Subject: A powered hand for our forearm sockets

Hello,

We make forearm sockets, electrodes and battery packs, and supply them to orthopaedic workshops, which build them into complete arm prostheses. What we lack is the hand: a five-finger myoelectric prosthetic hand, standard adult size, right, with a wrist the wearer can turn. We expect 2,000 a year and want to pay about 2,400 euros each.

Wearers hold keys, pinch pens, wrap glasses and carry shopping. Each finger must follow the object on its own, close fully within 1.2 s and keep its grip with the power off. We need 4.4 N at the index tip and 10.8 N at the thumb tip. The hooked hand carries 30 kg. One outstretched finger holds 5 kg on its pad, and the thumb takes 50 N on its front or back. Fingers get knocked from behind on door frames and must survive it.

Weight is the first complaint we hear: 490 g with the wrist. Keep it under 230 mm from the end in the socket to the fingertip, and 95 mm across the palm without the thumb.

The wrist turns at least 150 degrees each way, stops in steps of 20 degrees or finer, and holds 4 N m.

Our socket has a 47 mm bore, 15 mm deep, with a 53 mm rim. Four radial M3 screws sit 9 mm below the rim, 90 degrees apart, 45 degrees off the hand's middle plane. It supplies 7.2 V (6.5 to 8.4), 6 A at most, and two electrode signals. Fitters adjust grips over Bluetooth.

The hand is worn all day, with sweat, crumbs and the odd splash. The finished arm goes through ISO 22523.

We know you machine, mould, fold sheet and assemble electronics in house, and buy in castings, forgings, sintered parts, extrusions, composites, springs, printed parts and plating.

Regards

**Design reasoning**

**What loads a finger**

The 5 kg on an outstretched finger governs, not the 30 kg. A straight middle finger has its pad's middle 64 mm from the knuckle. The middle joint is coupled to the knuckle and turns about as far, so the pad's 24 mm beyond that joint counts twice. Just short of the finger's open stop, the drive must hold this on a 5.6 mm lever: 50 x (64 + 24) / 5.57 = 790 N. The 30 kg, shared by four hooked fingers, is 75 N each at about 20 mm from the knuckle: 75 x 20 / 5.2 = 290 N, as the lever is a little shorter on a bent finger.

Gripping asks far less. The straight index finger's tip needs 4.4 x (82 + 1.07 x 48) = 590 N mm at the knuckle, as its middle joint turns 1.07 times as fast.

**Where the motors go**

Fingers that follow an object separately need a motor each. Inside the finger there is no room: a 12 mm gearmotor in a segment 12.4 mm wide leaves 0.2 mm of wall a side. In the palm, four drives lie side by side in 12 mm housings. Each ends 72 mm below its knuckle, and the middle finger has 91 mm down to the wrist.

A worm wheel at the knuckle is the compact alternative. With a 6 mm pitch radius it would put 4400 / 6 = 730 N on one or two teeth. A nut on an M4 screw spreads its load over nearly seven turns, so I take the screw.

**A screw that holds by itself**

The gearmotor is an estimate for its size: 945 rpm and 47 mN m. The PTFE-coated stainless screw has a 0.7 mm lead. With 28% efficiency through thread, guide and pins it gives 2π x 0.283 x 47 / 0.7 = 119 N, or at least 119 x 5.2 = 620 N mm at the knuckle against the 590 needed. The 10.8 mm stroke takes 0.98 s. The lead angle is 3.6 degrees, so the screw should hold the grip without a brake or current.

A thrust bearing carries the grip's pull into the housing, and none of it reaches the gearmotor. The brass nut's fork holds a 2.5 mm hardened pin, pressed with 790 / (2 x 1.25 x 2.5) = 126 MPa.

**Fingers that give way to a knock**

A single link from nut to finger would send a knock from behind down the screw and onto the gearmotor's face. I use two links with a knee between them. Pulling keeps them taut. A knock folds the knee toward the palm, and a torsion spring puts it back on its stop. I estimate that it folds from 30 N mm at the knuckle.

Two thin coupling links cross from the knuckle to the outer segment and bend the middle joint, so no wire or motor enters a finger.

**A thumb set by the other hand**

The thumb must lie beside the index finger for a key and face it for a pinch. A sixth motor could swing it, but would add some 40 g and another drive. Weight and price both say no. The wearer swings the thumb through 90 degrees, and a sprung wedge holds it in three notches.

Its flexion has the fifth drive, inside the thumb, with the same gearmotor. The lever is 10.8 mm at its shortest, giving 1.29 N m. The tip needs 10.8 x (94.5 + 0.72 x 27.5) = 1.23 N m. Here the nut grips by pushing, so the thrust bearing stands on a bronze ring screwed into the housing, ahead of the motor. There is no knee. 50 N on the last segment puts 50 x (81 + 0.72 x 14) / 10.8 = 420 N in the screw.

**A wrist that locks**

A friction wrist that holds 4 N m also needs 4 N m to turn. A sprung key avoids that. Its tooth stands in one of 23 slots, 15 degrees apart, and pressing it 1.8 mm frees the hand. The tooth takes 4000 / 19.7 = 200 N. Its track ends at 175 degrees each way, which protects the wires.

A hollow spindle and the hub hold the socket ring's web between two acetal bushes. 300 N spread evenly on a flange gives 300 / 159 = 1.9 MPa.

**Pieces and processes at 2,000 a year**

The price aim favours tools that are used often.

- **Frame and segments:** die-cast A380. Index and ring share an inner segment, and three fingers share an outer one, so eight finger castings need five dies.
- **Drive housings:** all five are sawn from one 6061 extrusion and bored.
- **Knuckles, knee links, thumb bracket and wrist key:** metal injection moulded in stainless 420, as they are small, intricate and highly loaded.
- **Coupling links and thumb frame:** laser-cut from 1 mm stainless 304; the frame is then folded.
- **Covers and skins:** moulded PC-ABS, with a silicone glove, thumb bellows and pads for grip.

The outer aluminium gets satin nickel against sweat; the drive housings, thumb post, wrist hub and spindle are still bare in the model and need anodising.

**Power and wires**

Each motor is limited to 1 A, so five draw 5 A and leave 1 A for the electronics. The motor board lies under the back cover. The controller sits in the spigot, with its antenna on the plastic cap about 8 mm away. Eight loose wires run up through the spindle, tied on the wrist's axis below and to the frame above. The 66 mm between the ties takes the twist. The thumb's lead runs flat under its sleeve.

**Building and opening it**

Each finger is built complete on its drive and fixed to the frame with three screws from the back. Knuckle plate, palm shell and thumb follow, then motor board, button, back cover and skins. The hub goes on from below, the collar's halves from the sides, then the socket ring, held by the spindle; controller and cap come last. For service the glove comes off first, since two of the back cover's three screws are reached through the palm shell beneath it.

**Check against the brief**

The model that follows doesn't yet have the changes named here for mass, wrist plugs and protection from sweat. All three hold up its release, and so does the finger heel until it is proved.

- **Length and palm:** met, 207 mm against 230, and 84 mm including the grip ribs against 95.
- **Mass, 490 g:** missed. My estimate is 555 g, of which the four finger drives are 165 g. So 65 g must come out. Hollowing the frame's thick sections gives only a small part, as all its ribs together are 7 cm³ x 2.7 = 19 g; for the 46 g or more that remain, the question to the buyer is whether a heavier hand will do.
- **Socket fit:** met in nominal size, a 47 x 15 mm spigot with four M3 threads; the clearance in the bore is still to be agreed.
- **Separate fingers:** met, one drive each.
- **Keys, pens, glasses:** to be tested. The model poses a key grip and a three-finger pinch, but no glass yet.
- **Closing in 1.2 s:** to be tested, also at 6.5 V; 0.98 s calculated at 7.2 V.
- **Tip forces:** to be tested, 4.7 N at the index and 11.3 N at the thumb calculated. The motor's figures need confirming.
- **Grip without power:** to be tested, also with a worn-in coating.
- **5 kg on one finger:** to be tested. I put the thrust bearing's static rating at 0.83 to 1.09 kN against 790 N. The same weight on the very tip gives about 1,200 N and is too much. A fully opened finger lands with the heel of its inner segment on the knuckle, and the load must pass there, not through the drive; heel and knuckle have yet to be proved for 50 x (88 + 48) = 6,800 N mm, and the knuckle's screws for 50 x 88 = 4,400 N mm.
- **30 kg carried:** to be tested, above all with the pull on one side of the wrist bushes.
- **50 N on the thumb:** to be tested. The thumb has no relief against knocks. A blow from behind pulls its screw against the thrust washer, and both have yet to be worked out for it.
- **Knocks on fingers:** to be tested.
- **Wrist:** turn and steps met, 175 degrees each way against 150, and 15 degrees against 20. 4 N m to be tested.
- **Supply:** the motors' 5 A stay within the 6 A. The two electrodes plug into the controller through the cap; their signals are to be tested. The wrist harness falls short at its plugs. Its three supply wires carry 1.7 A each for the motors alone, 0.5 A more than wires planned for 1.2 A would allow. So they and their returns are planned for 6 / 3 = 2 A each, at which AWG26 wire loses 2² x 0.13 = 0.5 W a metre. Plugs that bear 2 A a contact with this wire have yet to be chosen, and the whole harness tested at that; the lower plug must still fit its 20 x 5.2 mm window in the harness anchor and pass the spindle.
- **Bluetooth:** range to be tested, as the antenna sits in the mouth of a metal ring. The fitters' grip settings aren't in the model and have yet to be proved.
- **Sweat, crumbs, splashes:** to be tested. The finger joints are open and unsealed, for size and weight, and the hand's springs are plain spring steel. Before release the springs must become stainless, and the joints need seals, unless the buyer, still to be asked, agrees to regular cleaning.
- **ISO 22523:** to be tested on the finished arm.
- **2,000 a year:** the processes suit it, but the small dies' filling must be proved. The frame has sections of about 7 mm.
- **Price:** not costed. The hand-swung thumb, common gearmotor, common extrusion and shared castings serve it.

design.py (build123d, millimetres) builds the pieces and their assembly, and ends with product, the parts list, where each made piece names the folder of its shop programs. Its other words: bodies: what moves as one, the first standing still; joins: how the copies of a body hold; joints: a tree, each at 0 in the pose drawn; stops: copies that meet at the end of a range; loops: pins that close a linkage; couples: gears, screws, belts and cables; followers: pushed along until they touch; springs: their two ends; order: each copy with the way it comes from, and how far; show: about six seconds of the product at work; stands: false if it is held, hung or bolted down; mounted: what a wall, door or bench holds; slings: cloth or cord fast to two bodies; part_of: the larger machine; carries: the load of its use; yearly: how many are made in a year; spec: the ratings, loads, sizes and flows of such a product; drives: what moves each axis; tools: tool points with their payload; harnesses: wires and cables with their ends, holds and runs, cut to length. Part 1 of 4:

FILE: design.py
"""Five-finger myoelectric prosthetic hand, standard size, right, with its passive wrist."""
import math
from functools import cache

from build123d import *


DRAFT, FLANK_DRAFT = 1.5, 0.8
SHEET = 1.0  # links and thumb frame
PIVOT, PIVOT_PLAY = 2.8, 0.04  # reamed bore of the headed pins, and what comes off the pin
DOWEL, DOWEL_PRESS, DOWEL_RUN, DOWEL_LEAD = 2.0, 1.98, 2.05, 2.4  # ISO 8734 link pins, the reamed bores that they are pressed in and run in, and the lead-in
EYE, NUT_EYE = 2.0, 2.2  # radius of a link's eye, and of those round the nut's pin
PIN_PRESS, PIN_LEAD = 0.02, 0.1  # ground pins: what they stand over their seats, and their chamfer
RIVET_HEAD, RIVET_TENON, RIVET_SET = (3.2, 0.55), 1.6, (2.6, 0.5)  # shoulder rivets of the coupling links
PITCH = {1.6: 0.35, 2: 0.4, 2.5: 0.45, 3: 0.5, 4: 0.7, 10: 0.5, 24: 0.75}
CLEARANCE = {1.6: 1.8, 2: 2.2, 2.2: 2.4, 2.5: 2.7, 3: 3.2}
COUNTERSINK = {2: 4.5, 3: 6.7}  # ISO 10642
PAN_HEAD = {1.6: (3.2, 1.3), 2: (4.0, 1.6), 2.2: (4.2, 1.8)}  # ISO 7045
WASHER, E_CLIP = (2.2, 5, 0.3), (1.9, 4.5, 0.5)  # ISO 7089, DIN 6799
PIN_HEAD, PIN_SOCKET, PIN_SCREW, PIN_THREAD = (3.6, 1.3), (1.3, 0.9), 1.6, 3.6

SPIGOT_R, SPIGOT_H, SOCKET_HOLE_Z, FLANGE_TOP = 23.5, 15, 6, 15.8
COLLAR_R, COLLAR_Z, COLLAR_CONE_Z, WRIST_TOP = 26.5, 16, 23.8, 28
SEAM_ANGLE, SEAM, CLAMP_R, CLAMP_Z, CLAMP_SEAT, CLAMP_RECESS, CLAMP_THREAD = -43, 0.2, 23, 19.8, 5.5, 4.8, 5.2
RECESS_END = (17, 3, 1.3)  # angle from the seam, diameter and depth of a hole that blunts each recess's feather edge
KEY_ANGLE, KEY_SIZE, KEY_CORNER, KEY_STROKE = 192, (9, 4), 0.8, 1.8
KEY_TOOTH, KEY_TOOTH_CORNER, KEY_LUG, KEY_PLAY = (1.4, 1.9), 0.3, (6, 23.1), 0.1  # the lug keeps the key in the collar
KEY_SPRING, KEY_SPRING_Z, KEY_SPRING_FLOOR = (2.4, 0.3), 21.6, 13.6  # outside and wire; 2.5 N at rest and 5 pressed
CROWN_R, CROWN_TOP, CROWN_DEPTH, LOCK_STEP, TRACK_W = (19, 20.5), 19.5, 1.9, 15, 2.2  # slots for the key's tooth, and its track when pressed
WRIST_TURN = 175
ROOM_R, CEILING, CONTROLLER_Z = 20.5, 11.7, 10.5  # controller's room; the harness anchor lies between board and ceiling
WEB_R, WEB_Z = (14, 16), (16, 18.6)  # the socket ring's web, which the two wrist bushes embrace
WRIST_BUSH_T, WRIST_BUSH_R, WRIST_FLOAT = 1.2, 15.7, 0.05  # 8 N m of bending and 300 N put 9 MPa on their flanges
SPINDLE_R, SPINDLE_BORE_R, SPINDLE_FLANGE, SPINDLE_THREAD = 13, 10.4, 1.6, 24
HUB_R, HUB_BOSS_R, HUB_Z, HUB_TOP, FOOT_SEAT = 22, 17.2, 23.5, 27.5, 25.3
FOOT_SCREWS = [(-9.8, 14), (9.8, 14), (-7, -15.6), (7, -15.6)]
CONTROLLER_R, CONTROLLER_SCREW_R, CONTROLLER_ANGLES = 20.3, 17.8, (90, 210, 330)
GROMMET = (10, 12.8, 20, 1.2)  # bore, waist, flanges and their thickness; the spindle's bore keeps it in the foot's slot
CAP_WALL, CAP_WINDOWS = 1.5, [((0, -11.5), (16, 7)), ((-12.5, 1), (7, 13))]  # supply and electrode plugs
ANCHOR_WINDOW, MAST_Y, MAST_W, MAST_RIB, MAST_LIP = (20, 5.2), (2.6, 3.9), (6.4, 3), 8.8, (0.5, 0.9)  # the wrist's plug, and the mast beside it
TIE_W, MAST_TIE_Z, BUNDLE_R = 2.7, 24.6, 1.9  # seat of a 2.5 cable tie round the wrist harness
ANTENNA, ANTENNA_AT, RADIO_SOCKET = (6, 15, 0.2), (-2, 0), (-1.2, 9.1, 7.3)  # on the cap, in the socket ring's mouth; the radio's U.FL socket

# Palm. Rows of a skin: z, x from, x to, y of the back, y of the palm side, y of the widest line, fullness of back and palm side.
PALM = [(26, -23.2, 23.2, -23.2, 23.2, 0, 2, 2), (31, -23.7, 23.7, -23.2, 22.8, 0, 2, 2), (38, -30.5, 30.3, -23, 20, 0, 2.5, 2.3),
        (45, -35.8, 35.6, -22.8, 17.5, 0, 3.2, 2.8), (55, -38, 38.4, -22.6, 16, 0, 3.8, 3.2), (75, -39.7, 41, -22, 14.5, 0, 3.8, 3.5),
        (95, -40.6, 42.4, -21.3, 13, 0, 3.8, 3.6), (110, -40.6, 42.4, -20, 12.5, 0, 3.8, 3.6), (127, -40.2, 42, -17.3, 12, 0, 3.8, 3.6)]
GLOVE_WALL, SHELL_DEPTH = 1.0, 2.4  # depths under the skin: the glove's inside, the shells' inside
SCALLOP = [(-44, 113), (-40, 118), (-35, 120.3), (-29, 120.6), (-21, 119.3), (-9.5, 123.3), (2, 119.7), (11, 120.2), (22, 115.3), (31, 115.3), (38, 114.5), (42, 112), (46, 107)]
RIM_H, RIM_Y, SHELL_RIM_R = 2.2, -18, 1.6
GLOVE_SEAM = [(30, 20), (-30, 20), (-30, 39), (-12, 39, 7), (-11.5, 80, 25), (-1, 93, 3), (-1, 105), (30, 105)]
GLOVE_EDGE = [(-46, 96.5), (-20, 96.5), (5, 95), (25, 92.3), (46, 88.5)]
SHELL_EDGE = [(-46, 104), (-38, 101.7), (-30, 100.5), (-9.5, 102), (11, 100), (31, 96.5), (39, 97.5), (46, 101)]
# Grip ribs: height at the palm's middle, x of the inner end; each falls toward the little finger's edge and wraps round it.
GRIP_RIBS = [(90.8, -35), (86.8, -35), (82.5, -9), (78.3, 0), (74, 6), (69.5, 10), (65.2, 12.5), (60.8, 15), (56.3, 17.5), (51.8, 19.5)]
GRIP_RIB_R, GRIP_RIB_FALL = 1.25, 7.5
# Push-in studs along the glove's edges, pressed home from outside: (x, z) in the palm shell, (y, z) in both sides of the back cover
PALM_STUDS, SIDE_STUDS = [(-26, 91.8), (-13, 91.5), (0, 90.6), (12.5, 89.4), (27, 87.2)], [(-7.5, 53), (-7.5, 64), (-6.6, 75), (-3.8, 83.5)]
STUD_D, STUD_BARB, STUD_NOSE, STUD_LAND = 4, 0.35, (3.2, 1.6), 0.7  # the nose's tip and length; the hole's plain length under its 30 degree lead-in
# A wall behind the palm shell's rim shuts the palm down to the knuckle plate: how far its faces lie under the glove's edge, and its opening for plate and links.
END_WALL = (0.4, 1.4)
END_WALL_GAP = [(-32.8, -1), (-32.6, 5.6), (-25.4, 5.6), (-25.3, 7.15), (25.7, 7.15), (25.8, 6.6), (33.1, 6.6), (33.3, -1)]
BUTTON_AT, BUTTON_SIZE, BUTTON_PROUD = (1, 93), (13.5, 19.5), 0.5
SWITCH_H, SWITCH_GAP = 2.5, 0.3  # PTS810

PLATE_BACK, PLATE_FRONT, RIB_TOP, FOOT_TOP = -12.8, -10.8, -3.5, 31.5
PLATE = [(-15.5, 30), (15.5, 30), (20, 42), (20.5, 54, 3), (30, 59, 3), (34.6, 84), (34.6, 108), (18, 109.5), (18, 112.3), (-2, 113.3), (-2, 115.3), (-20, 115.3),
         (-20, 113.5), (-33, 113), (-33, 84), (-30, 59, 3), (-23.8, 55, 3), (-22.4, 43)]
PLATE_WINDOWS = [[(-13.5, 41, 2), (12, 41, 2), (12.5, 57, 2), (-13.5, 57, 2)], [(-12, 63, 3), (11, 63, 3), (11, 83.5, 3), (-12, 83.5, 3)]]
FOOT = [(-16.6, PLATE_FRONT), (-16, PLATE_BACK), (-9, -18.3), (9, -18.3), (16, PLATE_BACK), (16.6, PLATE_FRONT), (13, 15, 2), (7, 18, 1), (6.2, -7, 3), (-6.2, -7, 3), (-7, 18, 1), (-13, 15, 2)]
# Ribs: from, to, width, y of the crest, draft. The second is milled as the seat of the thumb's post.
RIBS = [((-13.6, 32), (-18, 46.2), 5.6, -1.5, 2), ((-18.5, 47), (-18.7, 68), 7.4, RIB_TOP, 7), ((-18.8, 68), (-19.4, 110), 3.8, RIB_TOP, 2),
        ((13.3, 32), (16.1, 45), 5.4, -1.5, 2), ((16.1, 45), (17.5, 63.5), 5, -2.5, 2), ((17.5, 63.5), (21, 106), 4.2, RIB_TOP, 2), ((0.3, 90), (0.8, 107), 3.8, RIB_TOP, 2)]
POST_SEAT_Z, POST_SEAT_W = (48, 69), 10
TIE_POST, TIE_POST_SIZE, TIE_POST_TOP, TIE_EYE = (-0.6, 60), (4, 5.8), 5, (3, 2.4)  # holds the wrist harness; its eye: diameter and y
HAUNCH = [(-2, [(11, 30.5), (15.2, 30.5), (16.2, 36.5), (12.4, 36.5)]), (7, [(11.4, 30.8), (13.8, 30.8), (13.8, 31.3), (11.5, 31.3)])]  # from rib to foot
GUSSETS = [([(-19, 70), (-29.5, 76, 3), (-32.4, 84, 3), (-32.9, 112.7), (-19, 112.7)], 1),
           ([(19, 66), (29, 72, 3), (34, 84, 3), (34.3, 107.8), (21, 108.8)], 2)]  # under the outer drives
RIM_POSTS, RIM_POST_W, RIM_SHELF = (-19.6, 0.8, 21.5), 7, -13.2
SIDE_WALLS, SIDE_DEPTHS = [(-32, 101.5), (33.6, 97)], (1.55, 2.7)  # inner lower corner (x, z); depths of their faces under the skin
SIDE_SCREWS, SIDE_BOSS, SIDE_TAB = [(-37.3, 107), (38.8, 102.5)], 3.4, 1.4
PAD_SIZE, PAD_Z = (7, 27), -18.2
SHELL_SCREWS, SHELL_SEAT = [(-19, 85), (19.4, 85), (17.1, 57)], 6
COVER_SCREWS = [(0.8, 114.5), (-9, 36.5), (9, 36.5)]
DECK_SCREW = (0.8, 107)
DECK = [(5.8, 89.5), (7, 89.5), (7, 95.5), (RIB_TOP + 1.2, 102), (RIB_TOP + 1.2, 116), (RIB_TOP, 116), (RIB_TOP, 101.3), (5.8, 94.8)]
DECK_OUTLINE, DECK_SADDLE = [(-25, 89.5), (25.3, 89.5), (27.1, 108.5), (11, 111), (-9.5, 112), (-25.7, 112)], (0.25, 1.25)
BOARD_T, BOARD_Y, BOARD_SIZE, BOARD_Z = 1.0, -13.6, (53, 52), 78
LEAD_SOCKETS, WRIST_SOCKET_Z = {"index": -21, "middle": 0, "ring": 10.5, "little": 21, "thumb": -10.5}, 73.5
BOARD_SCREWS = [(-23, 69), (23, 69), (-23, 100.5), (23, 100.5)]

# Fingers: knuckle x, y, z, fan angle, length of the inner segment.
FINGERS = {"index": (-29.7, -4, 117, -1.8, 34), "middle": (-9.5, -5, 119, 0, 40), "ring": (11.2, -5, 116.5, 3, 34), "little": (31.4, -3, 112.5, 5.5, 30)}
FLEXION = 90
# A finger's own sizes are (y, z) from its knuckle or middle joint: y toward the palm, z toward the tip.
LEVER_PIN, ANCHOR_PIN, CRANK_PIN = (5.4, 5.4), (-3.2, 4.6), (4.8, 3.0)
FORK_GAP, FORK_W, KNUCKLE_EAR_R, MIDDLE_EAR_R, OUTER_EAR_R = 7.2, 10.6, 3.1, 2.5, 2.8
TONGUE_W, SPRING_GAP, NECK_BACK, NECK_Z, LUG_W, LUG_R = 7.0, 4.3, -3.6, 2.9, 2.9, 2.2
HEAD_RECESS = [(-KNUCKLE_EAR_R, -20), (-KNUCKLE_EAR_R, 2.8, 2), (10, 3.2), (10, -20)]  # for the knuckle pin's heads
BACK_WINDOW, PALM_WINDOW, THROAT = 12.5, 14.5, 12
WINDOW_FLARE, THROAT_MOUTH, PAD_ARCH = (4.6, 3.6), (5.3, 10.3), (3.7, 8.8)  # radius or half width, and height
HEEL = [(-9, -1.6), (-1, -1.9)]  # the inner segment's underside, which lands on the knuckle when the finger is straight
BARREL_R, BUSH_D = 2.5, 3.6  # bush
PULL_L, DRAG_L, LINK_W, DRAG_W, DRAG_TONGUE, STRAP_W, TIP_STRAP_W = 11, 7.5, 6, 3.6, 2, 2.1, (3.1, 2)  # the thumb's tip links narrow to pass the motor
PULL_EYE_W = TONGUE_W - 0.2
KNEE_HEEL, KNEE_STOP = 4.5, 6.5  # the two links stop so many degrees short of straight
# Outer segments: z, half width, y of the back, y of the palm side; then the tip (y, z), and the seam between metal and pad.
OUTER = {"long": ([(3.2, 6.7, -5.5, 7.5), (12, 6.4, -4.3, 8), (22, 6, -2.8, 8.8), (29, 5.9, -1.7, 9.8), (36, 5.7, 1.3, 12.4), (42, 5.3, 4.8, 14.9)], (12.4, 48),
                  [(0.2, 6.3), (0.6, 10), (0.3, 15), (-0.3, 20), (1.4, 25), (3.3, 29), (6.1, 36), (9.3, 42), (13.2, 49)]),
         "short": ([(3.2, 6.7, -5.5, 7.5), (10, 6.4, -4.4, 8), (17, 6, -2.8, 9.2), (23, 5.7, -0.1, 11.2), (28, 5.3, 2.9, 13.2)], (10.8, 34),
                   [(0.2, 6.3), (0.7, 10), (2.2, 17), (4.8, 23), (7.6, 28), (11.6, 35)])}
PAD_THROAT = [(2.55, 3), (11, 14.5), (11, 2), (2.55, 2)]
NUB_R, NUB_H, NUB_PITCH = 0.7, 0.3, 2.4
SPRING_WIRE, SPRING_TURNS, SPRING_PITCH, SPRING_LEG_HOLE = 0.45, 8, 0.46, 0.6
# Torsion springs: coil radius, heading and length of the leg that comes in, the same and the inward set of the one that leaves, degrees of preload.
FINGER_SPRING = (2.45, (82, 7), (90, 5.5, 0), 85)
KNEE_SPRING = (2.2, (121.5, 4.8), (118.3, 16, 5), 74)  # its long leg ends over 5 above the back window

SCREW_Y, SCREW_D, SCREW_TIP, SCREW_COLLAR, SCREW_SLOT = 1.5, 4, -15, (6.3, 0.8), (1.2, 2.3)
SCREW_JOURNAL, THRUST_JOURNAL, THUMB_TAIL = 5.008, 4.99, 3.99  # 5 m5, 5 g6, 4 g6
FILM, THREAD_ALLOWANCE = 0.015, 0.08  # the PTFE film, and what the thread's flanks are cut under size: four films, and the 0.02 of class 6g
NUT_PIN, NUT_Z, NUT_W, NUT_FORK, NUT_FLOOR, NUT_BORE = (6, -13), (-20.2, -10.5), 6.6, DRAG_W + 0.2, -15.4, 4.3  # the screw passes the fork in that bore
NUT_PIN_D, NUT_PIN_RUN, NUT_PIN_L = 2.5, 2.55, 6.5
NUT_CHAMFER = 0.7  # clears the round end of the guide's slot
GUIDE_D, GUIDE_SLOT, GUIDE_FLOOR, BULKHEAD_Z, BULKHEAD_HOLE, THUMB_JOURNAL = 8, 6.7, -31.6, -32.8, 5, 4.05
HOUSING_W, HOUSING_BACK, HOUSING_TOP, THUMB_HOUSING_TOP = 12, -5.5, -5.3, -10.9
HOUSING_RELIEF, KNUCKLE_SCREWS, HOUSING_SCREW_Z, THUMB_SCREW_Z = (2.5, -8.8), (-7.5, -12.7), -27.5, -15
KNUCKLE_TAIL = (3.4, -14.7)  # width and end; it reaches into the nut's fork, so that 3.5 N m of back-bending pull the lower screw with 440 N
THRUST_BEARING, THUMB_BEARING, THRUST_SEAT, SCREW_BEARING, END_FLOAT = (5, 10, 4), (4, 9, 4), 1.2, (5, 10, 3), 0.1  # F5-10M, F4-9M and MR105
# The thumb grips by pushing: its thrust bearing stands on a ring that is screwed into the housing, and a washer takes the pull of opening.
THRUST_WASHER, THRUST_RING, THRUST_RING_SLOT, THRUST_RING_SET = (4.1, 9.3, 0.5), (4.1, 10, 2.5), 0.6, 0.4  # M10 x 0.5; its slot's depth, and its room each way
MOTOR_D, MOTOR_PILOT, MOTOR_NOSE, GEARHEAD_L, MOTOR_L, ENCODER = 12, 10, 3.5, 9.5, 29.5, (8, 1.5)
MOTOR_PIN = (-5.1, -1.6)  # from the middle of the nose's face

# Thumb. Its swing and flexion axes cross at THUMB_AT; its own sizes are (y, z) from there, y toward the pad.
THUMB_AT, THUMB_HEADING, THUMB_LEAN, THUMB_OPEN = (-18.6, 28.5, 53), -102, 28.5, 50
SWING, DETENTS = 90, (0, 62, 78)
THUMB_DRIVE = (-18, -11.2)
THUMB_LEVER, TIP_LEVER = 12.5, 7.3
TIP_PIVOT, TIP_PIN, TIP_LINK_GAP, TIP_EYE = (-21.5, 67), (10, 0.5), 9.6, 2.9
CHANNEL_GAP, CHANNEL_WEB = 12.4, (0.5, 56)  # folded within 0.15; the web runs on behind the gearmotor and keeps side loads off it
ANCHOR_PIN_L, HOUSING_PIN_L = 11.7, 16
TIP_STOP = [(-15, 63, 0.5), (-16.9, 63.6), (-18.6, 64.4, 0.5)]  # a shoulder on each cheek: the closed tip lands on them, clear of the motor's encoder
BEND_Y, ROOT_FILLET = -22.3, 12  # where a cheek's bend starts; the fillet spreads a side load's twist into the root arm
BEND_RELIEF = [(BEND_Y, CHANNEL_WEB[1] + 2), (BEND_Y + 2, CHANNEL_WEB[1], 0.8), (BEND_Y, CHANNEL_WEB[1])]  # a round-ended notch at the web's end
CHEEK = [(BEND_Y, 0.5), (-21, 0.5), (-12, -2), (0, -3.5), (0, 3.5), (-13, 5, ROOT_FILLET), (-14, 53), *TIP_STOP, (-18.6, 67.5), (-24.4, 66.5), *BEND_RELIEF]
CHEEK_EARS = [((0, 0), 3.55), (TIP_PIVOT, 3)]
SLEEVE = [(33, 10, -28.3, -5.3), (40, 9.8, -28, -5.8), (57, 9.6, -27.7, -6.3), (62.8, 9.4, -27.4, -6.5)]
SLEEVE_SCOOP = [(-30, 60), (-25.2, 60.6, 1.5), (-23.6, 64), (-30, 64)]
SLEEVE_WALL, SLEEVE_FULLNESS, SLEEVE_SCREW, SLEEVE_PEG = 1.2, 3.3, (-17.5, 46), (-17.5, 52)
THUMB_TIP = ([(-3.2, 8.6, -3, 14), (4, 9.2, -3, 14.6), (12, 9.2, -1.6, 13), (19, 8.4, -1.6, 9.8), (23, 7.2, -1.9, 6.8)], (0.3, 27.5),
             [(16, 4.6), (9, 7), (4, 9.2), (1.8, 13), (1.1, 20), (0.2, 29)])
GIMBAL_R, GIMBAL_TOP, NUT_SEAT, NUT_SEAT_D = 4.4, 6.3, -4.6, 7.6
SECTOR_R, SECTOR_T, SKIRT_R, SKIRT_Z, NOTCH = 11.2, 1.6, 8.6, 2.2, 1  # V notches in the skirt take the plunger
STOP_T, STOP_H, STOP_FROM = 3, 2.7, 6.6  # two lugs that meet the post's flanks
PLUNGER_BORE, PLUNGER_PLAY, PLUNGER_L, PLUNGER_Z, PLUNGER_NOSE, PLUNGER_FLAT = 5.2, 0.12, 7.5, 3.6, 0.4, (1.9, 4)
DETENT_SPRING, DETENT_SPRING_L = (5, 1), 10.4  # outside and wire; its 75 N hold 0.8 N m in a notch without friction, 1.1 greased
SHAFT_D, SHAFT_HEAD, SHAFT_SOCKET, SHAFT_THREAD, SHAFT_CROSS_HOLE, SWING_BUSH_D = 5, (7, 1.2), (2.5, 2), 4, 3.3, 7
LOCK_NUT = (7, 3.2, 5)  # ISO 10511 M4: across flats, height of the hexagon, whole height
DISC_SPRING, DISC_FITTED = (5.2, 10, 0.5), 0.57  # the lock nut sets two in series to 320 N, for 0.2 to 0.4 N m of friction
POST_W, POST_H, POST_R, POST_FILLET, POST_SCREW, POST_SCREWS, POST_THREAD = 7.4, 7, 5.2, 3.2, 3, (-1.7, 10.3), 7.5
POST_DOWELS, POST_FLANGE, DOWEL_SLIP = (-6.3, 14.9), (3, 2.2), 2.02  # 50 N on the thumb shear each with 200 N; their flanges: thickness, and length beyond them
POST_TOE, POST_FACE, KEEPER_PIN = (5.6, 2.7, 4.5), -11.5, (-13.3, 0.65)  # the toe stands between two motors: width, length, end of its taper
# Bellows: oval folds fanned about an upright line. A fold: its angle, its nearest and farthest point from that line, half height.
BELLOWS_AXIS, FOLD_FULLNESS = (-46, 11.3, 53.8), 2.15
# The valleys are deepest on the near side, which the swing opens: at its stop no line of the skin is drawn out by more than 0.9 of its length.
FOLDS = [(16, 8.6, 47.2, 22), (24, 17.5, 44.5, 16.7), (31.5, 7.4, 47.8, 23.8), (39.5, 15, 43.4, 17.1), (47.5, 6.5, 47, 23.8), (55.5, 11, 41, 20.5), (63.5, 5.5, 44.4, 22.8)]
PLEAT_WALL, PLEAT_LIP, PLEAT_FLOOR = (1.1, 0.7, 0.8), 0.55, (0.4, 1.1)  # wall in the fold's plane: near side, far side, top; half width of a crest, and of a valley outside and inside
MOUND_WALL, LAP, LAP_WALL = 1.3, 3, 0.8
MOUND = [((-16.5, 2, 55), 15, 16), ((-18.2, 10.5, 54.5), 19, 22.5)]
# Boot: centre (y, z), tilts about x and y, half width, half depth, fullness, wall. Its thick cuff is stretched over a bead on the sleeve.
BOOT = [((-17.6, 18.6), (43, -13), 15.4, 18.3, 2.3, 1.5), ((-17.1, 27.6), (23, -5), 13.2, 14.4, 2.9, 1.6), ((-16.8, 34.2), (7, 0), 12.1, 13.5, 3.3, 2.1),
        ((-16.9, 39), (0, 0), 11.7, 13, 3.3, 1.9)]
CUFF_ROUND, BOOT_BEAD = 1.2, (0.7, 34.6, 36.4)  # the bead's height, and where it starts and ends


# ---------------------------------------------------------------- places worked out from the sizes

def polar(radius, angle):
    return radius * math.cos(math.radians(angle)), radius * math.sin(math.radians(angle))


def plus(a, b):
    return tuple(p + q for p, q in zip(a, b))


def knee(a, la, b, lb):
    """The joint of two links from a and b, on the palm side of the line between them."""
    span = math.dist(a, b)
    opening = math.acos((la ** 2 + span ** 2 - lb ** 2) / (2 * la * span))
    return plus(a, polar(la, math.degrees(math.atan2(b[1] - a[1], b[0] - a[0]) - opening)))


def along(a, b, x=0):
    """Places a link whose first eye is its origin and whose second lies up its z."""
    return Pos(x, *a) * Rot(-math.degrees(math.atan2(b[0] - a[0], b[1] - a[1])), 0, 0)


def across(at, x, way=1):
    """Places a pin or screw with its z along x."""
    return Pos(x, *at) * Rot(0, 90 * way, 0)


def facing(at, y, way):
    """Places a screw at (x, z) with its head toward way * y."""
    return Pos(at[0], y, at[1]) * Rot(-90 * way, 0, 0)


def thumb_nut_travel(lean):
    """How far the thumb's nut is drawn in when the thumb leans out by an angle."""
    y, z = polar(THUMB_LEVER, 180 + THUMB_OPEN / 2 - lean)
    return z + math.sqrt(DRAG_L ** 2 - (THUMB_DRIVE[0] + NUT_PIN[0] - y) ** 2) - THUMB_DRIVE[1] + NUT_PIN[1]


KNEE_PIN = knee(NUT_PIN, DRAG_L, LEVER_PIN, PULL_L)
KNUCKLE = {name: Pos(x, y, z) * Rot(0, fan, 0) for name, (x, y, z, fan, _) in FINGERS.items()}
LENGTH = {name: sizes[4] for name, sizes in FINGERS.items()}
MIDDLE_JOINT = {name: KNUCKLE[name] * Pos(0, 0, LENGTH[name]) for name in FINGERS}
GIMBAL = Pos(THUMB_AT) * Rot(0, 0, THUMB_HEADING)
THUMB = GIMBAL * Rot(THUMB_LEAN, 0, 0)
TIP = THUMB * Pos(0, *TIP_PIVOT)
GIMBAL_PINS = [polar(r, 180 + THUMB_OPEN / 2) for r in (THUMB_LEVER, TIP_LEVER)]
THUMB_ANCHOR, TIP_ANCHOR = [polar(r, 180 + THUMB_OPEN / 2 - THUMB_LEAN) for r in (THUMB_LEVER, TIP_LEVER)]
THUMB_NUT_TRAVEL = thumb_nut_travel(THUMB_LEAN)
THUMB_NUT_PIN = plus(THUMB_DRIVE, (NUT_PIN[0], THUMB_NUT_TRAVEL - NUT_PIN[1]))
TIP_LINK_L = math.dist(TIP_ANCHOR, plus(TIP_PIVOT, TIP_PIN))
DRIVE = {**KNUCKLE, "thumb": THUMB * Pos(0, *THUMB_DRIVE) * Rot(0, 180, 0)}
NUT = {**KNUCKLE, "thumb": DRIVE["thumb"] * Pos(0, 0, -THUMB_NUT_TRAVEL)}
POST_ANGLE = -90 - THUMB_HEADING
PLUNGER_R = SECTOR_R - NOTCH + PLUNGER_NOSE / 2
PLUNGER = Pos(THUMB_AT) * facing((0, PLUNGER_Z), -PLUNGER_R, 1)
CONTROLLER_SCREWS = [polar(CONTROLLER_SCREW_R, angle) for angle in CONTROLLER_ANGLES]
COLLAR, KEY = Rot(0, 0, SEAM_ANGLE), Rot(0, 0, KEY_ANGLE)
CLAMPS = [facing((side * CLAMP_R, CLAMP_Z), -CLAMP_SEAT, -1) for side in (1, -1)]
PAD_GRIP = FINGERS["middle"][1] + HOUSING_BACK - PLATE_BACK


def coupling_length(length):
    return math.dist(ANCHOR_PIN, plus(CRANK_PIN, (0, length)))


# ---------------------------------------------------------------- sketches and features that many pieces share

UP = (Align.CENTER, Align.CENTER, Align.MIN)
DOWN = (Align.CENTER, Align.CENTER, Align.MAX)
CUT, KEEP = Mode.SUBTRACT, Mode.INTERSECT


def front(y):
    """The plane of (x, z) sketches at y; its normal points to the back of the hand."""
    return Plane.XZ.offset(-y)


def outline(plane, corners):
    """A polygon; a corner's third number rounds it."""
    with BuildSketch(plane) as sketch:
        with BuildLine():
            Polyline(*[corner[:2] for corner in corners], close=True)
        make_face()
        for u, v, radius in (corner for corner in corners if len(corner) == 3):
            fillet(sketch.vertices().sort_by_distance((u, v, 0))[0], radius)
    return sketch.sketch


def curved(plane, curve, corners):
    """A spline through curve, closed by straight lines over the corners."""
    with BuildSketch(plane) as sketch:
        with BuildLine():
            Spline(*curve)
            Polyline(curve[-1], *corners, curve[0])
        make_face()
    return sketch.sketch


def strip(plane, a, b, radius):
    """A round-ended strip between two centres."""
    with BuildSketch(plane) as sketch:
        SlotCenterPoint(((a[0] + b[0]) / 2, (a[1] + b[1]) / 2), b, 2 * radius)
    return sketch.sketch


def disc(plane, at, radius):
    with BuildSketch(plane) as sketch:
        with Locations(at):
            Circle(radius)
    return sketch.sketch


def wide(sketch, width=120, mode=Mode.ADD):
    """Extrudes a sketch to both sides of its plane."""
    extrude(sketch, width / 2, both=True, mode=mode)


def paired(sketch, gap, width, mode=Mode.ADD):
    """Extrudes a side view twice: from gap to width, left and right of the middle."""
    for x in (gap / 2, -width / 2):
        extrude(sketch.moved(Pos(x, 0, 0)), (width - gap) / 2, dir=(1, 0, 0), mode=mode)


def flanks(width, y, toward):
    """The plan of a slab that has a width at y, and narrows by the draft toward the palm (1) or the back (-1)."""
    lean = 15 * math.tan(math.radians(FLANK_DRAFT))
    return outline(Plane.XY, [(side * (width / 2 - end * lean), y + 15 * end * toward) for side, end in ((-1, -1), (1, -1), (1, 1), (-1, 1))])


def cross_holes(diameter, *places):
    for at in places:
        wide(disc(Plane.YZ, at, diameter / 2), mode=CUT)


def hole(at, way, diameter, depth, countersink=0.0):
    """A hole from a point on a face, along way."""
    with Locations(Plane(at, z_dir=way)):
        Cylinder(diameter / 2, depth, align=UP, mode=CUT)
        if countersink:
            Cone(countersink / 2, diameter / 2, (countersink - diameter) / 2, align=UP, mode=CUT)


def dowel_seat(at, width, bore=DOWEL_PRESS, mouth=DOWEL_LEAD):
    """A cross hole for a pressed pin, with a lead-in on the side that it comes from."""
    hole((width / 2, *at), (-1, 0, 0), bore, width, mouth)


def boss(at, way, diameter, height, draft=DRAFT, mode=Mode.ADD):
    """A drafted boss or cored pocket: diameter at its free end at, growing along way."""
    with Locations(Plane(at, z_dir=way)):
        Cone(diameter / 2, diameter / 2 + height * math.tan(math.radians(draft)), height, align=UP, mode=mode)


def turned(profile):
    revolve(outline(Plane.XZ, profile), Axis.Z)


def under_scallops(drop, rise, mode):
    """All that lies under the scalloped edge round the knuckles, which rises toward the palm by an angle, for draft."""
    view = curved(front(RIM_Y), [(x, z - drop) for x, z in SCALLOP], [(SCALLOP[-1][0], 0), (SCALLOP[0][0], 0)])
    extrude(view, 60, dir=(0, *polar(1, rise)), both=True, mode=mode)


# ---------------------------------------------------------------- skins

def row_at(rows, share):
    """The row at a share of the way along, on curves that pass through the given rows and never overshoot them."""
    steps = [math.hypot(b[0] - a[0], max(abs(v - u) for u, v in zip(a[1:5], b[1:5]))) for a, b in zip(rows, rows[1:])]
    rates = [[(v - u) / step for u, v in zip(a, b)] for a, b, step in zip(rows, rows[1:], steps)]
    slopes = [rates[0], *([2 * p * q / (p + q) if p * q > 0 else 0 for p, q in zip(a, b)] for a, b in zip(rates, rates[1:])), rates[-1]]
    run, k = share * sum(steps), 0
    while k < len(steps) - 1 and run > steps[k]:
        run, k = run - steps[k], k + 1
    t, step = run / steps[k], steps[k]
    return [(1 + 2 * t) * (1 - t) ** 2 * a + t * (1 - t) ** 2 * step * p + t * t * (3 - 2 * t) * b + t * t * (t - 1) * step * q
            for a, b, p, q in zip(rows[k], rows[k + 1], slopes[k], slopes[k + 1])]


def halving(too_low, low, high):
    for _ in range(30):
        middle = (low + high) / 2
        low, high = (middle, high) if too_low(middle) else (low, middle)
    return low


def on_row(row, angle):
    """The point of a row's outline at an angle from +x toward the palm. Both halves lean in from the widest line, for draft."""
    z, x0, x1, y0, y1, widest, back, palm = row
    u, v = polar(1, angle)
    depth, power = (y1 - widest, palm) if v > 0 else (widest - y0, back)
    reach = (abs(u) ** power + abs(v) ** power) ** (-1 / power)
    half = (x1 - x0) / 2 - abs(v) * reach * depth * math.tan(math.radians(DRAFT))
    return Vector((x0 + x1) / 2 + half * reach * u, widest + depth * reach * v, z)


def level(rows, z):
    return row_at(rows, halving(lambda share: row_at(rows, share)[0] < z, 0, 1))


def angle_of(row, x):
    return halving(lambda angle: on_row(row, angle).X > x, 0, 180)


def hoop(row, count=14):
    """A row's outline, as two splines that meet without a crease."""
    step = 180 / count
    return Wire([Edge.make_spline([on_row(row, start + step * k) for k in range(count + 1)],
                                  [(on_row(row, end + 0.5) - on_row(row, end - 0.5)) * step for end in (start, start + 180)],
                                  parameters=list(range(count + 1)), scale=False) for start in (90 + step / 2, 270 + step / 2)])


def skin(rows, depth=0.0, sections=18):
    """The smooth solid through rows, or the one that lies a depth under it."""
    hoops = []
    for k in range(sections):
        share = k / (sections - 1)
        row, before, after = (row_at(rows, s) for s in (share, max(share - 0.02, 0), min(share + 0.02, 1)))
        for i, inward in zip(range(1, 5), (1, -1, 1, -1)):
            row[i] += inward * depth * math.hypot(1, (after[i] - before[i]) / (after[0] - before[0]))
        hoops.append(hoop(row))
    return Solid.make_loft(hoops)


def digit_rows(rows, tip=None, back=2.4, palm=2.4, widest=None):
    """Full rows from (z, half width, back, palm side), closed by a dome that ends at tip."""
    rows = list(rows)
    z, half, y0, y1 = rows[-1]
    for angle in (25, 45, 62, 75, 85) if tip else ():
        size, rise = polar(1, angle)
        centre = (y0 + y1) / 2 * (1 - rise) + tip[0] * rise
        rows.append((z + (tip[1] - z) * rise, half * size, centre - (y1 - y0) / 2 * size, centre + (y1 - y0) / 2 * size))
    return [(z, -half, half, y0, y1, (y0 + y1) / 2 if widest is None else widest, back, palm) for z, half, y0, y1 in rows]


def nubs(rows, top, counts):
    """Staggered rows of grip studs on a pad, from the height top downward."""
    for k, count in enumerate(counts):
        row, higher = (level(rows, top - 0.8 * NUB_PITCH * k + rise) for rise in (0, 0.1))
        for i in range(count):
            angle = angle_of(row, (i - (count - 1) / 2) * NUB_PITCH)
            point = on_row(row, angle)
            normal = (on_row(row, angle + 1) - point).cross(on_row(higher, angle) - point).normalized()
            boss(point + normal * NUB_H, -normal, NUB_R, 2 * NUB_H, draft=40)


@cache
def palm_skin(depth=0.0):
    return skin(PALM, depth, sections=24)


def oval(plane, half_width, half_height, depth=0.0, fullness=2):
    """Points round an oval."""
    a, b = half_width - depth, half_height - depth
    return [plane.from_local_coords(on_row((0, -a, a, -b, b, 0, fullness, fullness), 20 + 10 * k)) for k in range(36)]


def fold(sizes, depths=(0, 0, 0), shift=0.0):
    angle, near, far, half_height = plus(sizes, (0, depths[0], -depths[1], -depths[2]))
    out = Vector(*polar(1, angle))
    return oval(Plane(Vector(BELLOWS_AXIS) + out * (near + far) / 2, x_dir=-out, z_dir=(-out.Y, out.X, 0)).offset(shift), (far - near) / 2, half_height, fullness=FOLD_FULLNESS)


def rails(ovals, spacing=None):
    return [Edge.make_spline(list(points), parameters=spacing or list(range(len(points)))) for points in zip(*ovals)]


def duct(ovals, spacing=None):
    """The solid through ovals whose planes turn: a skin over lengthwise splines, and two end faces."""
    wires = [Wire([rail]) for rail in rails(ovals, spacing)]
    side = Shell.make_loft(wires + wires[:1])
    return Solid(Shell([*side.faces(), *(Face(Wire([edge])) for edge in side.edges() if (edge @ 0 - edge @ 1).length < 0.01)]))


def pleated(ovals):
    """The solid that runs straight from each oval to the next: a ring if it returns to the first, else closed by two end faces."""
    hoops = [Edge.make_spline(points, periodic=True, parameters=list(range(len(points) + 1))) for points in ovals]
    ends = [Face(Wire([hoops[k]])) for k in (0, -1) if ovals[0] is not ovals[-1]]
    return Solid(Shell([*(Face.make_surface_from_curves(a, b) for a, b in zip(hoops, hoops[1:])), *ends]))


# ---------------------------------------------------------------- cover, shell and glove

@cache
def glove_zone():
    """The part of the palm that the glove covers."""
    with BuildPart() as zone:
        wide(outline(Plane.YZ, GLOVE_SEAM))
        wide(curved(Plane.XZ, GLOVE_EDGE, [(46, 10), (-46, 10)]), mode=KEEP)
    return zone.part


@cache
def hard_shell():
    """Cover and palm shell as one: set back by the glove's wall where the glove lies on them."""
    with BuildPart() as rebate:
        add(glove_zone())
        add(palm_skin(GLOVE_WALL), mode=CUT)
    with BuildPart() as shell:
        add(palm_skin())
        add(rebate.part, mode=CUT)
        under_scallops(RIM_H + 0.1, -1, KEEP)
        split(bisect_by=Plane.XY.offset(WRIST_TOP + 0.1), keep=Keep.TOP)
    return shell.part


def side_zones(grow=0.0):
    """Where the frame's side walls stand, outside the index and little fingers."""
    with BuildPart() as zones:
        for (x, z), side in zip(SIDE_WALLS, (-1, 1)):
            corners = [(x - side * grow, z - grow), (side * 60, z - grow), (side * 60, 140), (x - side * grow, 140)]
            extrude(outline(front(PLATE_BACK - grow), corners), 2 * grow - PLATE_BACK, dir=(0, 1, 0))
    return zones.part


def on_skin(depth, at, outward):
    """The plane that touches the skin where a line leaves it."""
    point, normal = max(palm_skin(depth).find_intersection_points(Axis(at, outward)), key=lambda hit: hit[0].dot(Vector(outward)))
    return Plane(point, z_dir=normal * normal.dot(Vector(outward)))


PALM_STUD_LINES = [((x, 0, z), (0, 1, 0)) for x, z in PALM_STUDS]
SIDE_STUD_LINES = [((0, y, z), (side, 0, 0)) for y, z in SIDE_STUDS for side in (1, -1)]


def stud_holes(lines):
    r, flare = STUD_D / 2, SHELL_DEPTH - STUD_LAND
    with BuildPart(mode=Mode.PRIVATE) as bore:
        turned([(0, -0.8), (r, -0.8), (r, STUD_LAND), (r + flare * math.tan(math.radians(30)), SHELL_DEPTH), (0, SHELL_DEPTH)])
    return [Plane(on_skin(SHELL_DEPTH, at, outward).origin, z_dir=outward) * bore.part for at, outward in lines]


def button_oval(y, grow):
    with BuildSketch(front(y)) as sketch:
        with Locations(BUTTON_AT):
            Ellipse(BUTTON_SIZE[0] / 2 + grow, BUTTON_SIZE[1] / 2 + grow)
    return sketch.sketch


BUTTON_FACE = level(PALM, BUTTON_AT[1])[3] - BUTTON_PROUD
BUTTON_SEAT = BUTTON_FACE + 4


@cache
def plain_cover():
    with BuildPart() as reliefs:
        add(palm_skin(SIDE_DEPTHS[0] - 0.2))
        add(side_zones(0.3), mode=KEEP)
    with BuildPart() as room:
        add(palm_skin(SHELL_DEPTH))
        for x, z in COVER_SCREWS:
            boss((x, PLATE_BACK, z), (0, -1, 0), 4.4, 12, mode=CUT)
        extrude(button_oval(BUTTON_SEAT, 1.4), 3, mode=CUT)  # seat of the button's flange
    with BuildPart() as cover:
        add(hard_shell())
        split(bisect_by=front(0), keep=Keep.TOP)
        add(room.part, mode=CUT)
        add(reliefs.part, mode=CUT)
        extrude(button_oval(BUTTON_SEAT + 1, 0.15), 8, mode=CUT)
        for x, z in COVER_SCREWS:
            hole((x, PLATE_BACK, z), (0, -1, 0), 1.7, 5)
    return cover.part


def make_back_cover():
    with BuildPart() as cover:
        add(plain_cover())
        add(stud_holes(SIDE_STUD_LINES), mode=CUT)
    return cover.part


def end_wall():
    with BuildPart() as wall:
        for drop, rise, mode in zip(END_WALL, (FLANK_DRAFT, -FLANK_DRAFT), (Mode.ADD, CUT)):
            view = curved(Plane.XZ, [(x, z - drop) for x, z in GLOVE_EDGE], [(46, 80 - 5 * drop), (-46, 80 - 5 * drop)])
            extrude(view, 14 + drop, dir=(0, *polar(1, rise)), both=True, mode=mode)
        over_drives(DECK_SADDLE[0], 10, CUT)
        wide(outline(Plane.XY, END_WALL_GAP), 240, mode=CUT)
    return wall.part


def make_palm_shell():
    with BuildPart() as room:
        add(palm_skin(SHELL_DEPTH))
        add(end_wall(), mode=CUT)
        for x, z in SHELL_SCREWS:
            boss((x, SHELL_SEAT, z), (0, 1, 0), 7, 12, mode=CUT)
    with BuildPart() as shell:
        add(hard_shell())
        split(bisect_by=front(0), keep=Keep.BOTTOM)
        wide(curved(Plane.XZ, SHELL_EDGE, [(46, 130), (-46, 130)]), mode=CUT)
        fillet(shell.faces().sort_by(Axis.Z)[-1].edges().filter_by(lambda edge: edge.center().Y > 5), SHELL_RIM_R)
        add(room.part, mode=CUT)
        boss((THUMB_AT[0] + 2, 3, THUMB_AT[2] + 3.5), (0, 1, 0), 30, 25, mode=CUT)  # for the thumb's post and lead
        for x, z in SHELL_SCREWS:
            boss((x, SHELL_SEAT + 1.5, z), (0, 1, 0), 4.4, 15, mode=CUT)
            hole((x, SHELL_SEAT, z), (0, 1, 0), CLEARANCE[2], 2)
        for x, z in COVER_SCREWS[1:]:  # for the driver
            boss((x, 10, z), (0, 1, 0), 5, 15, mode=CUT)
        for (x, z), side in zip(SIDE_SCREWS, (-1, 1)):
            tab = [(1.6, -7), (3, -7), (3, 3, 0.5), (-1.8, 3, 0.5), (-1.8, -4.3, 0.5), (1.6, -4.3)]
            extrude(outline(front(0), [(x + side * u, z + v, *rounding) for u, v, *rounding in tab]), SIDE_TAB, dir=(0, 1, 0))
            hole((x, 0, z), (0, 1, 0), CLEARANCE[1.6], SIDE_TAB)
        add(stud_holes(PALM_STUD_LINES), mode=CUT)
    return shell.part


def mound_ovals(depth=0.0):
    """The ball of the thumb, from inside the palm to the first fold."""
    return [*(oval(Plane(at, x_dir=(-1, 0, 0), z_dir=(0, 1, 0)), a, b, depth) for at, a, b in MOUND), fold(FOLDS[0], [depth] * 3)]


def mound(depth=0.0):
    return duct(mound_ovals(depth))


def grip_rib(height, inner_x):
    """A round bead that lies half in the glove, and sinks into it at both ends."""
    first, last, count = angle_of(level(PALM, height), inner_x - 3), -25, 24
    points = []
    for k in range(count + 1):
        angle = first + (last - first) * k / count
        share = (on_row(level(PALM, height), angle).X + 35) / 77
        points.append(on_row(level(PALM, height + GRIP_RIB_FALL * (0.2 - share ** 2)), angle))
    path, hoops = Edge.make_spline(points), []
    count = round(path.length / 2.5)
    for k in range(count + 1):
        way = path % (k / count)
        outward = Vector(-way.Y, way.X, 0).normalized()
        sunk = GRIP_RIB_R * {0: 1.3, 1: 0.3}.get(min(k, count - k), 0.1)
        hoops.append(Wire.make_circle(GRIP_RIB_R, Plane(path @ (k / count) - outward * sunk, x_dir=-outward, z_dir=way)))
    return Solid.make_loft(hoops)


@cache
def glove_outside():
    with BuildPart() as outside:
        add(palm_skin())
        add(mound())
        add([grip_rib(*rib) for rib in GRIP_RIBS])
    return outside.part


def glove_studs():
    """Wider than long, so that a thumb pushes them in through the skin; each barb lies square to its wall."""
    r, (tip, length) = STUD_D / 2, STUD_NOSE
    with BuildPart() as stem:
        turned([(0, -0.55), (r, -0.55), (r, SHELL_DEPTH - GLOVE_WALL / 2), (0, SHELL_DEPTH - GLOVE_WALL / 2)])
    with BuildPart() as nose:
        turned([(0, -0.1 - length), (tip / 2, -0.1 - length), (r + STUD_BARB, -0.5), (r + STUD_BARB, -0.1), (0, -0.1)])
    walls = [(on_skin(SHELL_DEPTH, at, outward), outward) for at, outward in PALM_STUD_LINES + SIDE_STUD_LINES]
    return [Plane(wall.origin, z_dir=outward) * stem.part + wall * nose.part for wall, outward in walls]


def make_glove():
    with BuildPart() as glove:
        add(glove_outside())
        add(glove_zone(), mode=KEEP)
        split(bisect_by=Plane.XY.offset(WRIST_TOP + 0.1), keep=Keep.TOP)
        add(palm_skin(GLOVE_WALL), mode=CUT)
        add(mound(MOUND_WALL), mode=CUT)
        add(glove_studs())
    return glove.part


def boot_ovals(depth=0.0):
    root = [Plane(THUMB).to_local_coords(point) for point in fold(FOLDS[-1], [MOUND_WALL * depth] * 3)]
    return [root, *(oval(Plane(Pos(0, *at) * Rot(*tilts, 0)), a, b, wall * depth, fullness) for at, tilts, a, b, fullness, wall in BOOT)]


def boot_skin(depth=0.0):
    return duct(boot_ovals(depth))


def boot_outside():
    """Its last oval gives way to the cuff's rounded lip."""
    (y, z), _, a, b, fullness, _ = BOOT[-1]
    arc = [polar(CUFF_ROUND, angle) for angle in (0, 25, 50, 75)]
    lip = [oval(Plane((0, y, z + rise - arc[-1][1])), a, b, CUFF_ROUND - out, fullness) for out, rise in arc]
    return duct([*boot_ovals()[:-1], *lip], [*range(len(BOOT)), *(len(BOOT) - 0.4 + 0.1 * k for k in range(len(lip)))])


def boot_room():
    with BuildPart() as room:
        add(boot_skin(GLOVE_WALL))
        add(boot_bead())
    return room.part


def make_thumb_boot():
    with BuildPart() as boot:
        add(boot_outside())
        add(boot_room(), mode=CUT)
    return boot.part


def bellows_ends(depth):
    """The ovals that lead away from the bellows inside the glove, and inside the boot."""
    return mound_ovals(depth)[::-1], [[Plane(THUMB).from_local_coords(point) for point in points] for points in boot_ovals(depth / MOUND_WALL)]


def bellows_ovals(inside=False):
    in_glove, in_boot = ([ovals[0], *([rail @ (run / rail.length) for rail in rails(ovals)] for run in (LAP / 3, LAP))]
                         for ovals in bellows_ends(MOUND_WALL + LAP_WALL * inside))
    first, *between, last = FOLDS
    crest, valley = (0,) if inside else (-PLEAT_LIP, PLEAT_LIP), (-PLEAT_FLOOR[inside], PLEAT_FLOOR[inside])
    pleats = [fold(sizes, [wall * inside for wall in PLEAT_WALL], shift) for k, sizes in enumerate(between) for shift in (crest if k % 2 else valley)]
    if not inside:
        pleats = [fold(first), fold(first, shift=PLEAT_LIP), *pleats, fold(last, shift=-PLEAT_LIP), fold(last)]
    return [*in_glove[::-1], *pleats, *in_boot]


def make_bellows():
    # Glove, bellows and boot are three mouldings instead of one; a lap at each end of the bellows is bonded into the other two
    outside = bellows_ovals()
    with BuildPart() as bellows:
        add(pleated([*outside, *bellows_ovals(inside=True)[::-1], outside[0]]))
    return bellows.part

def make_button():
    """A silicone key: its skirt stands on the board, its flange lies under the cover, its stem meets the switch."""
    board = BOARD_Y - BOARD_T
    with BuildPart() as button:
        extrude(button_oval(board, 1.2), board - BUTTON_SEAT)
        extrude(button_oval(BUTTON_SEAT, 0), BUTTON_SEAT - BUTTON_FACE)
        fillet(button.edges().sort_by(Axis.Y)[0], 0.7)
        loft([button_oval(board, -0.2), button_oval(BUTTON_FACE + 1.6, -1.8)], mode=CUT)
        boss((BUTTON_AT[0], board - SWITCH_H - SWITCH_GAP, BUTTON_AT[1]), (0, -1, 0), 3, 4, draft=5)
    return button.part


def over_drives(offset, top, mode=Mode.ADD):
    """The finger drives' housings from well below the plate's lower edge up to top, grown by an offset."""
    for place in KNUCKLE.values():
        extrude(strip(Plane(place).offset(top), (0, -12), (0, SCREW_Y), HOUSING_W / 2 + offset), -60, mode=mode)


@cache
def nut_slots():
    with BuildPart() as slots:
        with Locations(*[Pos(x, 0, z) * Rot(0, fan, 0) for x, _, z, fan, _ in FINGERS.values()]):
            Box(GUIDE_SLOT + 0.7, 2 * DECK[0][0] - 0.4, 70)
    return slots.part


def make_knuckle_plate():
    """It fills the gaps between the drives, and laps over their shoulders up to the nuts."""
    with BuildPart() as plate:
        over_drives(DECK_SADDLE[1], HOUSING_RELIEF[1] - 0.8)
        wide(outline(Plane.YZ, [*DECK[2:5], (DECK[1][0], DECK[4][1])]).moved(Pos(0, -0.3, -0.1)), mode=KEEP)
        wide(outline(Plane.YZ, DECK))
        extrude(outline(front(RIB_TOP - 0.5), DECK_OUTLINE), 12, dir=(0, 1, 0), taper=1, mode=KEEP)
        over_drives(DECK_SADDLE[0], 10, CUT)
        add(nut_slots(), mode=CUT)
        hole((DECK_SCREW[0], RIB_TOP, DECK_SCREW[1]), (0, 1, 0), CLEARANCE[2], 2)
    return plate.part


# ---------------------------------------------------------------- fingers

@cache
def inner_core(length):
    """What a slide leaves open in an inner segment: the knuckle's fork with its two windows, and the tunnel for the links."""
    stations = [(4, FORK_GAP / 2 - 0.06, -5.2, 6), (length - 2.5, FORK_GAP / 2 - 0.37, -3.4, 5.4)]  # z, half width, back, palm side
    with BuildPart() as core:
        loft([outline(Plane.XY.offset(z), [(-x, y0, 1.2), (x, y0, 1.2), (x, y1, 1.2), (-x, y1, 1.2)]) for z, x, y0, y1 in stations])
        root, top = FORK_GAP / 2 + 0.21, FORK_GAP / 2 - 0.11
        with BuildPart():
            wide(outline(Plane.XZ, [(-root, -20), (root, -20), (top, PALM_WINDOW, 1), (-top, PALM_WINDOW, 1)]), 20)
            wide(outline(Plane.YZ, [(-11, BACK_WINDOW), (-3, BACK_WINDOW), (-3, 20), (-11, 20)]), mode=CUT)
    return core.part


@cache
def inner_outside(length):
    rows = [(-2, 7.6, -7.5, 8.3), (5, 7.3, -7.2, 8.2), (length / 2, 6.2, -6.2, 7.3), (length - 8, 6.7, -6.4, 7.2), (length - 5, 6.6, -6.1, 7), (length - 3, 5.7, -4.9, 6)]
    ear = KNUCKLE_EAR_R
    with BuildPart() as segment:
        add(skin(digit_rows(rows, back=2.6, palm=3, widest=0), sections=16))
        paired(outline(Plane.YZ, HEAD_RECESS), FORK_W, 20, mode=CUT)
        wide(outline(Plane.YZ, [(ear, -4), (ear, 2.9), (6.5, 3.1), (10, 7.5), (10, -4)]), mode=CUT)
        wide(outline(Plane.YZ, [(-9, -4), *HEEL, (-1, 0), (4, 0), (4, -4)]), mode=CUT)
        wide(outline(Plane.YZ, [(-7, length - 2), (-7, length - 3.3), (1.7, length - 3.05), (9, length - THROAT - 2), (9, length - 2)]), mode=CUT)
        half, drop = THROAT_MOUTH
        extrude(strip(front(MIDDLE_EAR_R + 0.1), (0, length - drop + half), (0, length + 5), half), 8, dir=(0, 1, 0), taper=-3, mode=CUT)
        boss((0, -ear - 0.4, WINDOW_FLARE[1]), (0, -1, 0), 2 * WINDOW_FLARE[0], 6, draft=3, mode=CUT)  # round the rivet's heads
        wide(disc(Plane.YZ, (0, 0), ear), FORK_W)
        paired(strip(Plane.YZ, (0, length - 5), (0, length), MIDDLE_EAR_R), FORK_GAP, FORK_W)
    return segment.part


def inner_segment(length):
    with BuildPart() as segment:
        add(inner_outside(length))
        add(inner_core(length), mode=CUT)
        cross_holes(PIVOT, (0, 0), (0, length))
        cross_holes(DOWEL_PRESS, LEVER_PIN)
    return segment.part


def make_inner_segment():
    return inner_segment(LENGTH["index"])


def make_middle_inner_segment():
    return inner_segment(LENGTH["middle"])


def make_little_inner_segment():
    return inner_segment(LENGTH["little"])


@cache
def outer_skin(size):
    return skin(digit_rows(*OUTER[size][:2]), sections=30)


def outer_back(size):
    """The side view of all that lies behind the pad."""
    seam = OUTER[size][2]
    return curved(Plane.YZ, seam, [(-12, seam[-1][1]), (-12, seam[0][1] + 0.4)])


@cache
def outer_bone(size):
    """Ears, neck, crank lug and the spine that keys the pad."""
    spine_end = OUTER[size][2][-4]
    with BuildPart() as spine:
        wide(outline(Plane.YZ, [(0, NECK_Z), CRANK_PIN, plus(CRANK_PIN, polar(LUG_R, 20)), (4.8, 9), plus(spine_end, (2, 0)), plus(spine_end, (-1, 2)), plus(spine_end, (-3, 0)), (-2, 12)]), TONGUE_W)
        wide(disc(Plane.YZ, CRANK_PIN, LUG_R), TONGUE_W)
        wide(flanks(LUG_W, MIDDLE_EAR_R, 1), mode=KEEP)
    with BuildPart() as spring_room:
        extrude(flanks(SPRING_GAP, 0, 1).moved(Pos(0, 0, NECK_Z)), 8, dir=(0, 0, -1))
    with BuildPart() as bone:
        wide(outline(Plane.YZ, [(NECK_BACK, NECK_Z), (MIDDLE_EAR_R, NECK_Z), (MIDDLE_EAR_R, 7), (-1.5, 12), (-2.4, 11), (NECK_BACK, 7.2)]), TONGUE_W)
        wide(strip(Plane.YZ, (0, 0), (0, 4), MIDDLE_EAR_R), TONGUE_W)
        wide(disc(Plane.YZ, (0, 0), OUTER_EAR_R), TONGUE_W)
        add(spring_room.part, mode=CUT)
        add(spine.part)
    return bone.part


@cache
def outer_casting(size):
    with BuildPart() as segment:
        add(outer_skin(size))
        wide(outer_back(size), mode=KEEP)
        add(outer_bone(size))
    return segment.part


def finger_spring_hole():
    return (coil_half(FINGER_SPRING), -FINGER_SPRING[0], NECK_Z), (0, 0, 1), SPRING_LEG_HOLE, 3.5


def outer_segment(size):
    with BuildPart() as segment:
        add(outer_casting(size))
        cross_holes(PIVOT, (0, 0))
        cross_holes(DOWEL_RUN, CRANK_PIN)
        hole(*finger_spring_hole())
    return segment.part


def make_outer_segment():
    return outer_segment("long")


def make_little_outer_segment():
    return outer_segment("short")


@cache
def padded_skin(size):
    rows, tip, _ = OUTER[size]
    with BuildPart() as whole:
        add(outer_skin(size))
        nubs(digit_rows(rows, tip), tip[1] - 3.5, (2, 3, 4, 3, 4, 3, 2))
        wide(outline(Plane.YZ, PAD_THROAT), mode=CUT)
        extrude(strip(front(MIDDLE_EAR_R), (0, 0), (0, PAD_ARCH[1] - PAD_ARCH[0]), PAD_ARCH[0]), 8, dir=(0, 1, 0), taper=-3, mode=CUT)  # over the links' eyes
    return whole.part


def finger_pad(size):
    with BuildPart() as pad:
        add(padded_skin(size))
        wide(outer_back(size), mode=CUT)
        add(outer_bone(size), mode=CUT)
    return pad.part


def make_finger_pad():
    return finger_pad("long")


def make_little_finger_pad():
    return finger_pad("short")


# ---------------------------------------------------------------- thumb, outside

def sleeve_skin(depth=0.0):
    rows = [(SLEEVE[0][0] - 1, *SLEEVE[0][1:]), *SLEEVE[1:-1], (SLEEVE[-1][0] + 1, *SLEEVE[-1][1:])] if depth else SLEEVE
    return skin(digit_rows(rows, back=SLEEVE_FULLNESS, palm=SLEEVE_FULLNESS), depth, sections=10)


def boot_bead():
    height, low, high = BOOT_BEAD
    row = level(digit_rows(SLEEVE, back=SLEEVE_FULLNESS, palm=SLEEVE_FULLNESS), low)
    with BuildPart() as bead:
        extrude(Face(hoop(plus(row, (-1, -height, height, -height, height, 0, 0, 0)))), high - low + 2, dir=(0, 0, 1))
        wide(outline(Plane.XZ, [(-12, low + 0.3), (0, low), (12, low + 0.3), (12, high - 0.3), (0, high), (-12, high - 0.3)]), mode=KEEP)
    return bead.part


SLEEVE_SEAT = CHANNEL_GAP / 2 + SHEET + 1.4


def sleeve_half(side):
    cheek = CHANNEL_GAP / 2 + SHEET
    y, z = SLEEVE_SCREW
    with BuildPart() as room:
        add(sleeve_skin(SLEEVE_WALL))
        boss((cheek, y, z), (1, 0, 0), 6, 4, draft=3, mode=CUT)
        boss((cheek - SHEET, *SLEEVE_PEG), (1, 0, 0), 1.8, 4, draft=2, mode=CUT)  # peg in the frame's cheek
    with BuildPart() as half:
        add([sleeve_skin(), boot_bead()])
        split(bisect_by=Plane.YZ, keep=Keep.TOP)
        add(room.part, mode=CUT)
        wide(outline(Plane.XZ, [(-1, SLEEVE[0][0] + 0.05), (12, SLEEVE[0][0] + 0.4), (12, SLEEVE[-1][0] - 0.4), (-1, SLEEVE[-1][0] - 0.05)]), mode=KEEP)
        extrude(outline(Plane.YZ.offset(-0.5), SLEEVE_SCOOP), 12, dir=(1, 0, 0), taper=-3, mode=CUT)
        boss((SLEEVE_SEAT, y, z), (1, 0, 0), 3.6, 3, draft=3, mode=CUT)
        cross_holes(CLEARANCE[1.6], SLEEVE_SCREW)
        if side < 0:
            mirror(about=Plane.YZ, mode=Mode.REPLACE)
    return half.part


def make_rear_sleeve():
    return sleeve_half(1)


def make_front_sleeve():
    return sleeve_half(-1)


@cache
def thumb_skin():
    return skin(digit_rows(*THUMB_TIP[:2], back=3, palm=2.4), sections=24)


def thumb_pad_key():
    """A groove that keys the pad and cores out the casting's heaviest section"""
    return extrude(outline(front(1.6), [(-3.5, 7.2, 1), (3.5, 7.2, 1), (3.5, 15), (-3.5, 15)]), 9, dir=(0, 1, 0), taper=-3, mode=Mode.PRIVATE)


@cache
def thumb_pad_zone():
    seam = THUMB_TIP[2]
    with BuildPart() as zone:
        wide(curved(Plane.YZ, seam, [(seam[0][0], seam[-1][1])]))
        add(thumb_pad_key())
    return zone.part


@cache
def thumb_tip_flats():
    """Rooms on both sides, for the frame's cheeks and for the links."""
    with BuildPart() as cheeks:
        wide(outline(Plane.YZ, [(-6, -5), (9, -5), (9, -1.3), (5.5, -1.5), (3.6, -1.35, 0.8), (3.4, 3.5, 3), (-6, 3.9)]), 24)
        wide(flanks(CHANNEL_GAP - 0.2, 5.5, -1) & flanks(CHANNEL_GAP - 0.2, 5.5, 1), mode=CUT)
    with BuildPart() as links:
        wide(outline(Plane.YZ, [(17, -5), (6.6, -5), (6.6, 3.9, 3.3), (17, 4.3)]), 24)
        wide(flanks(TIP_LINK_GAP - 0.2, 7, 1), mode=CUT)
    return cheeks.part, links.part
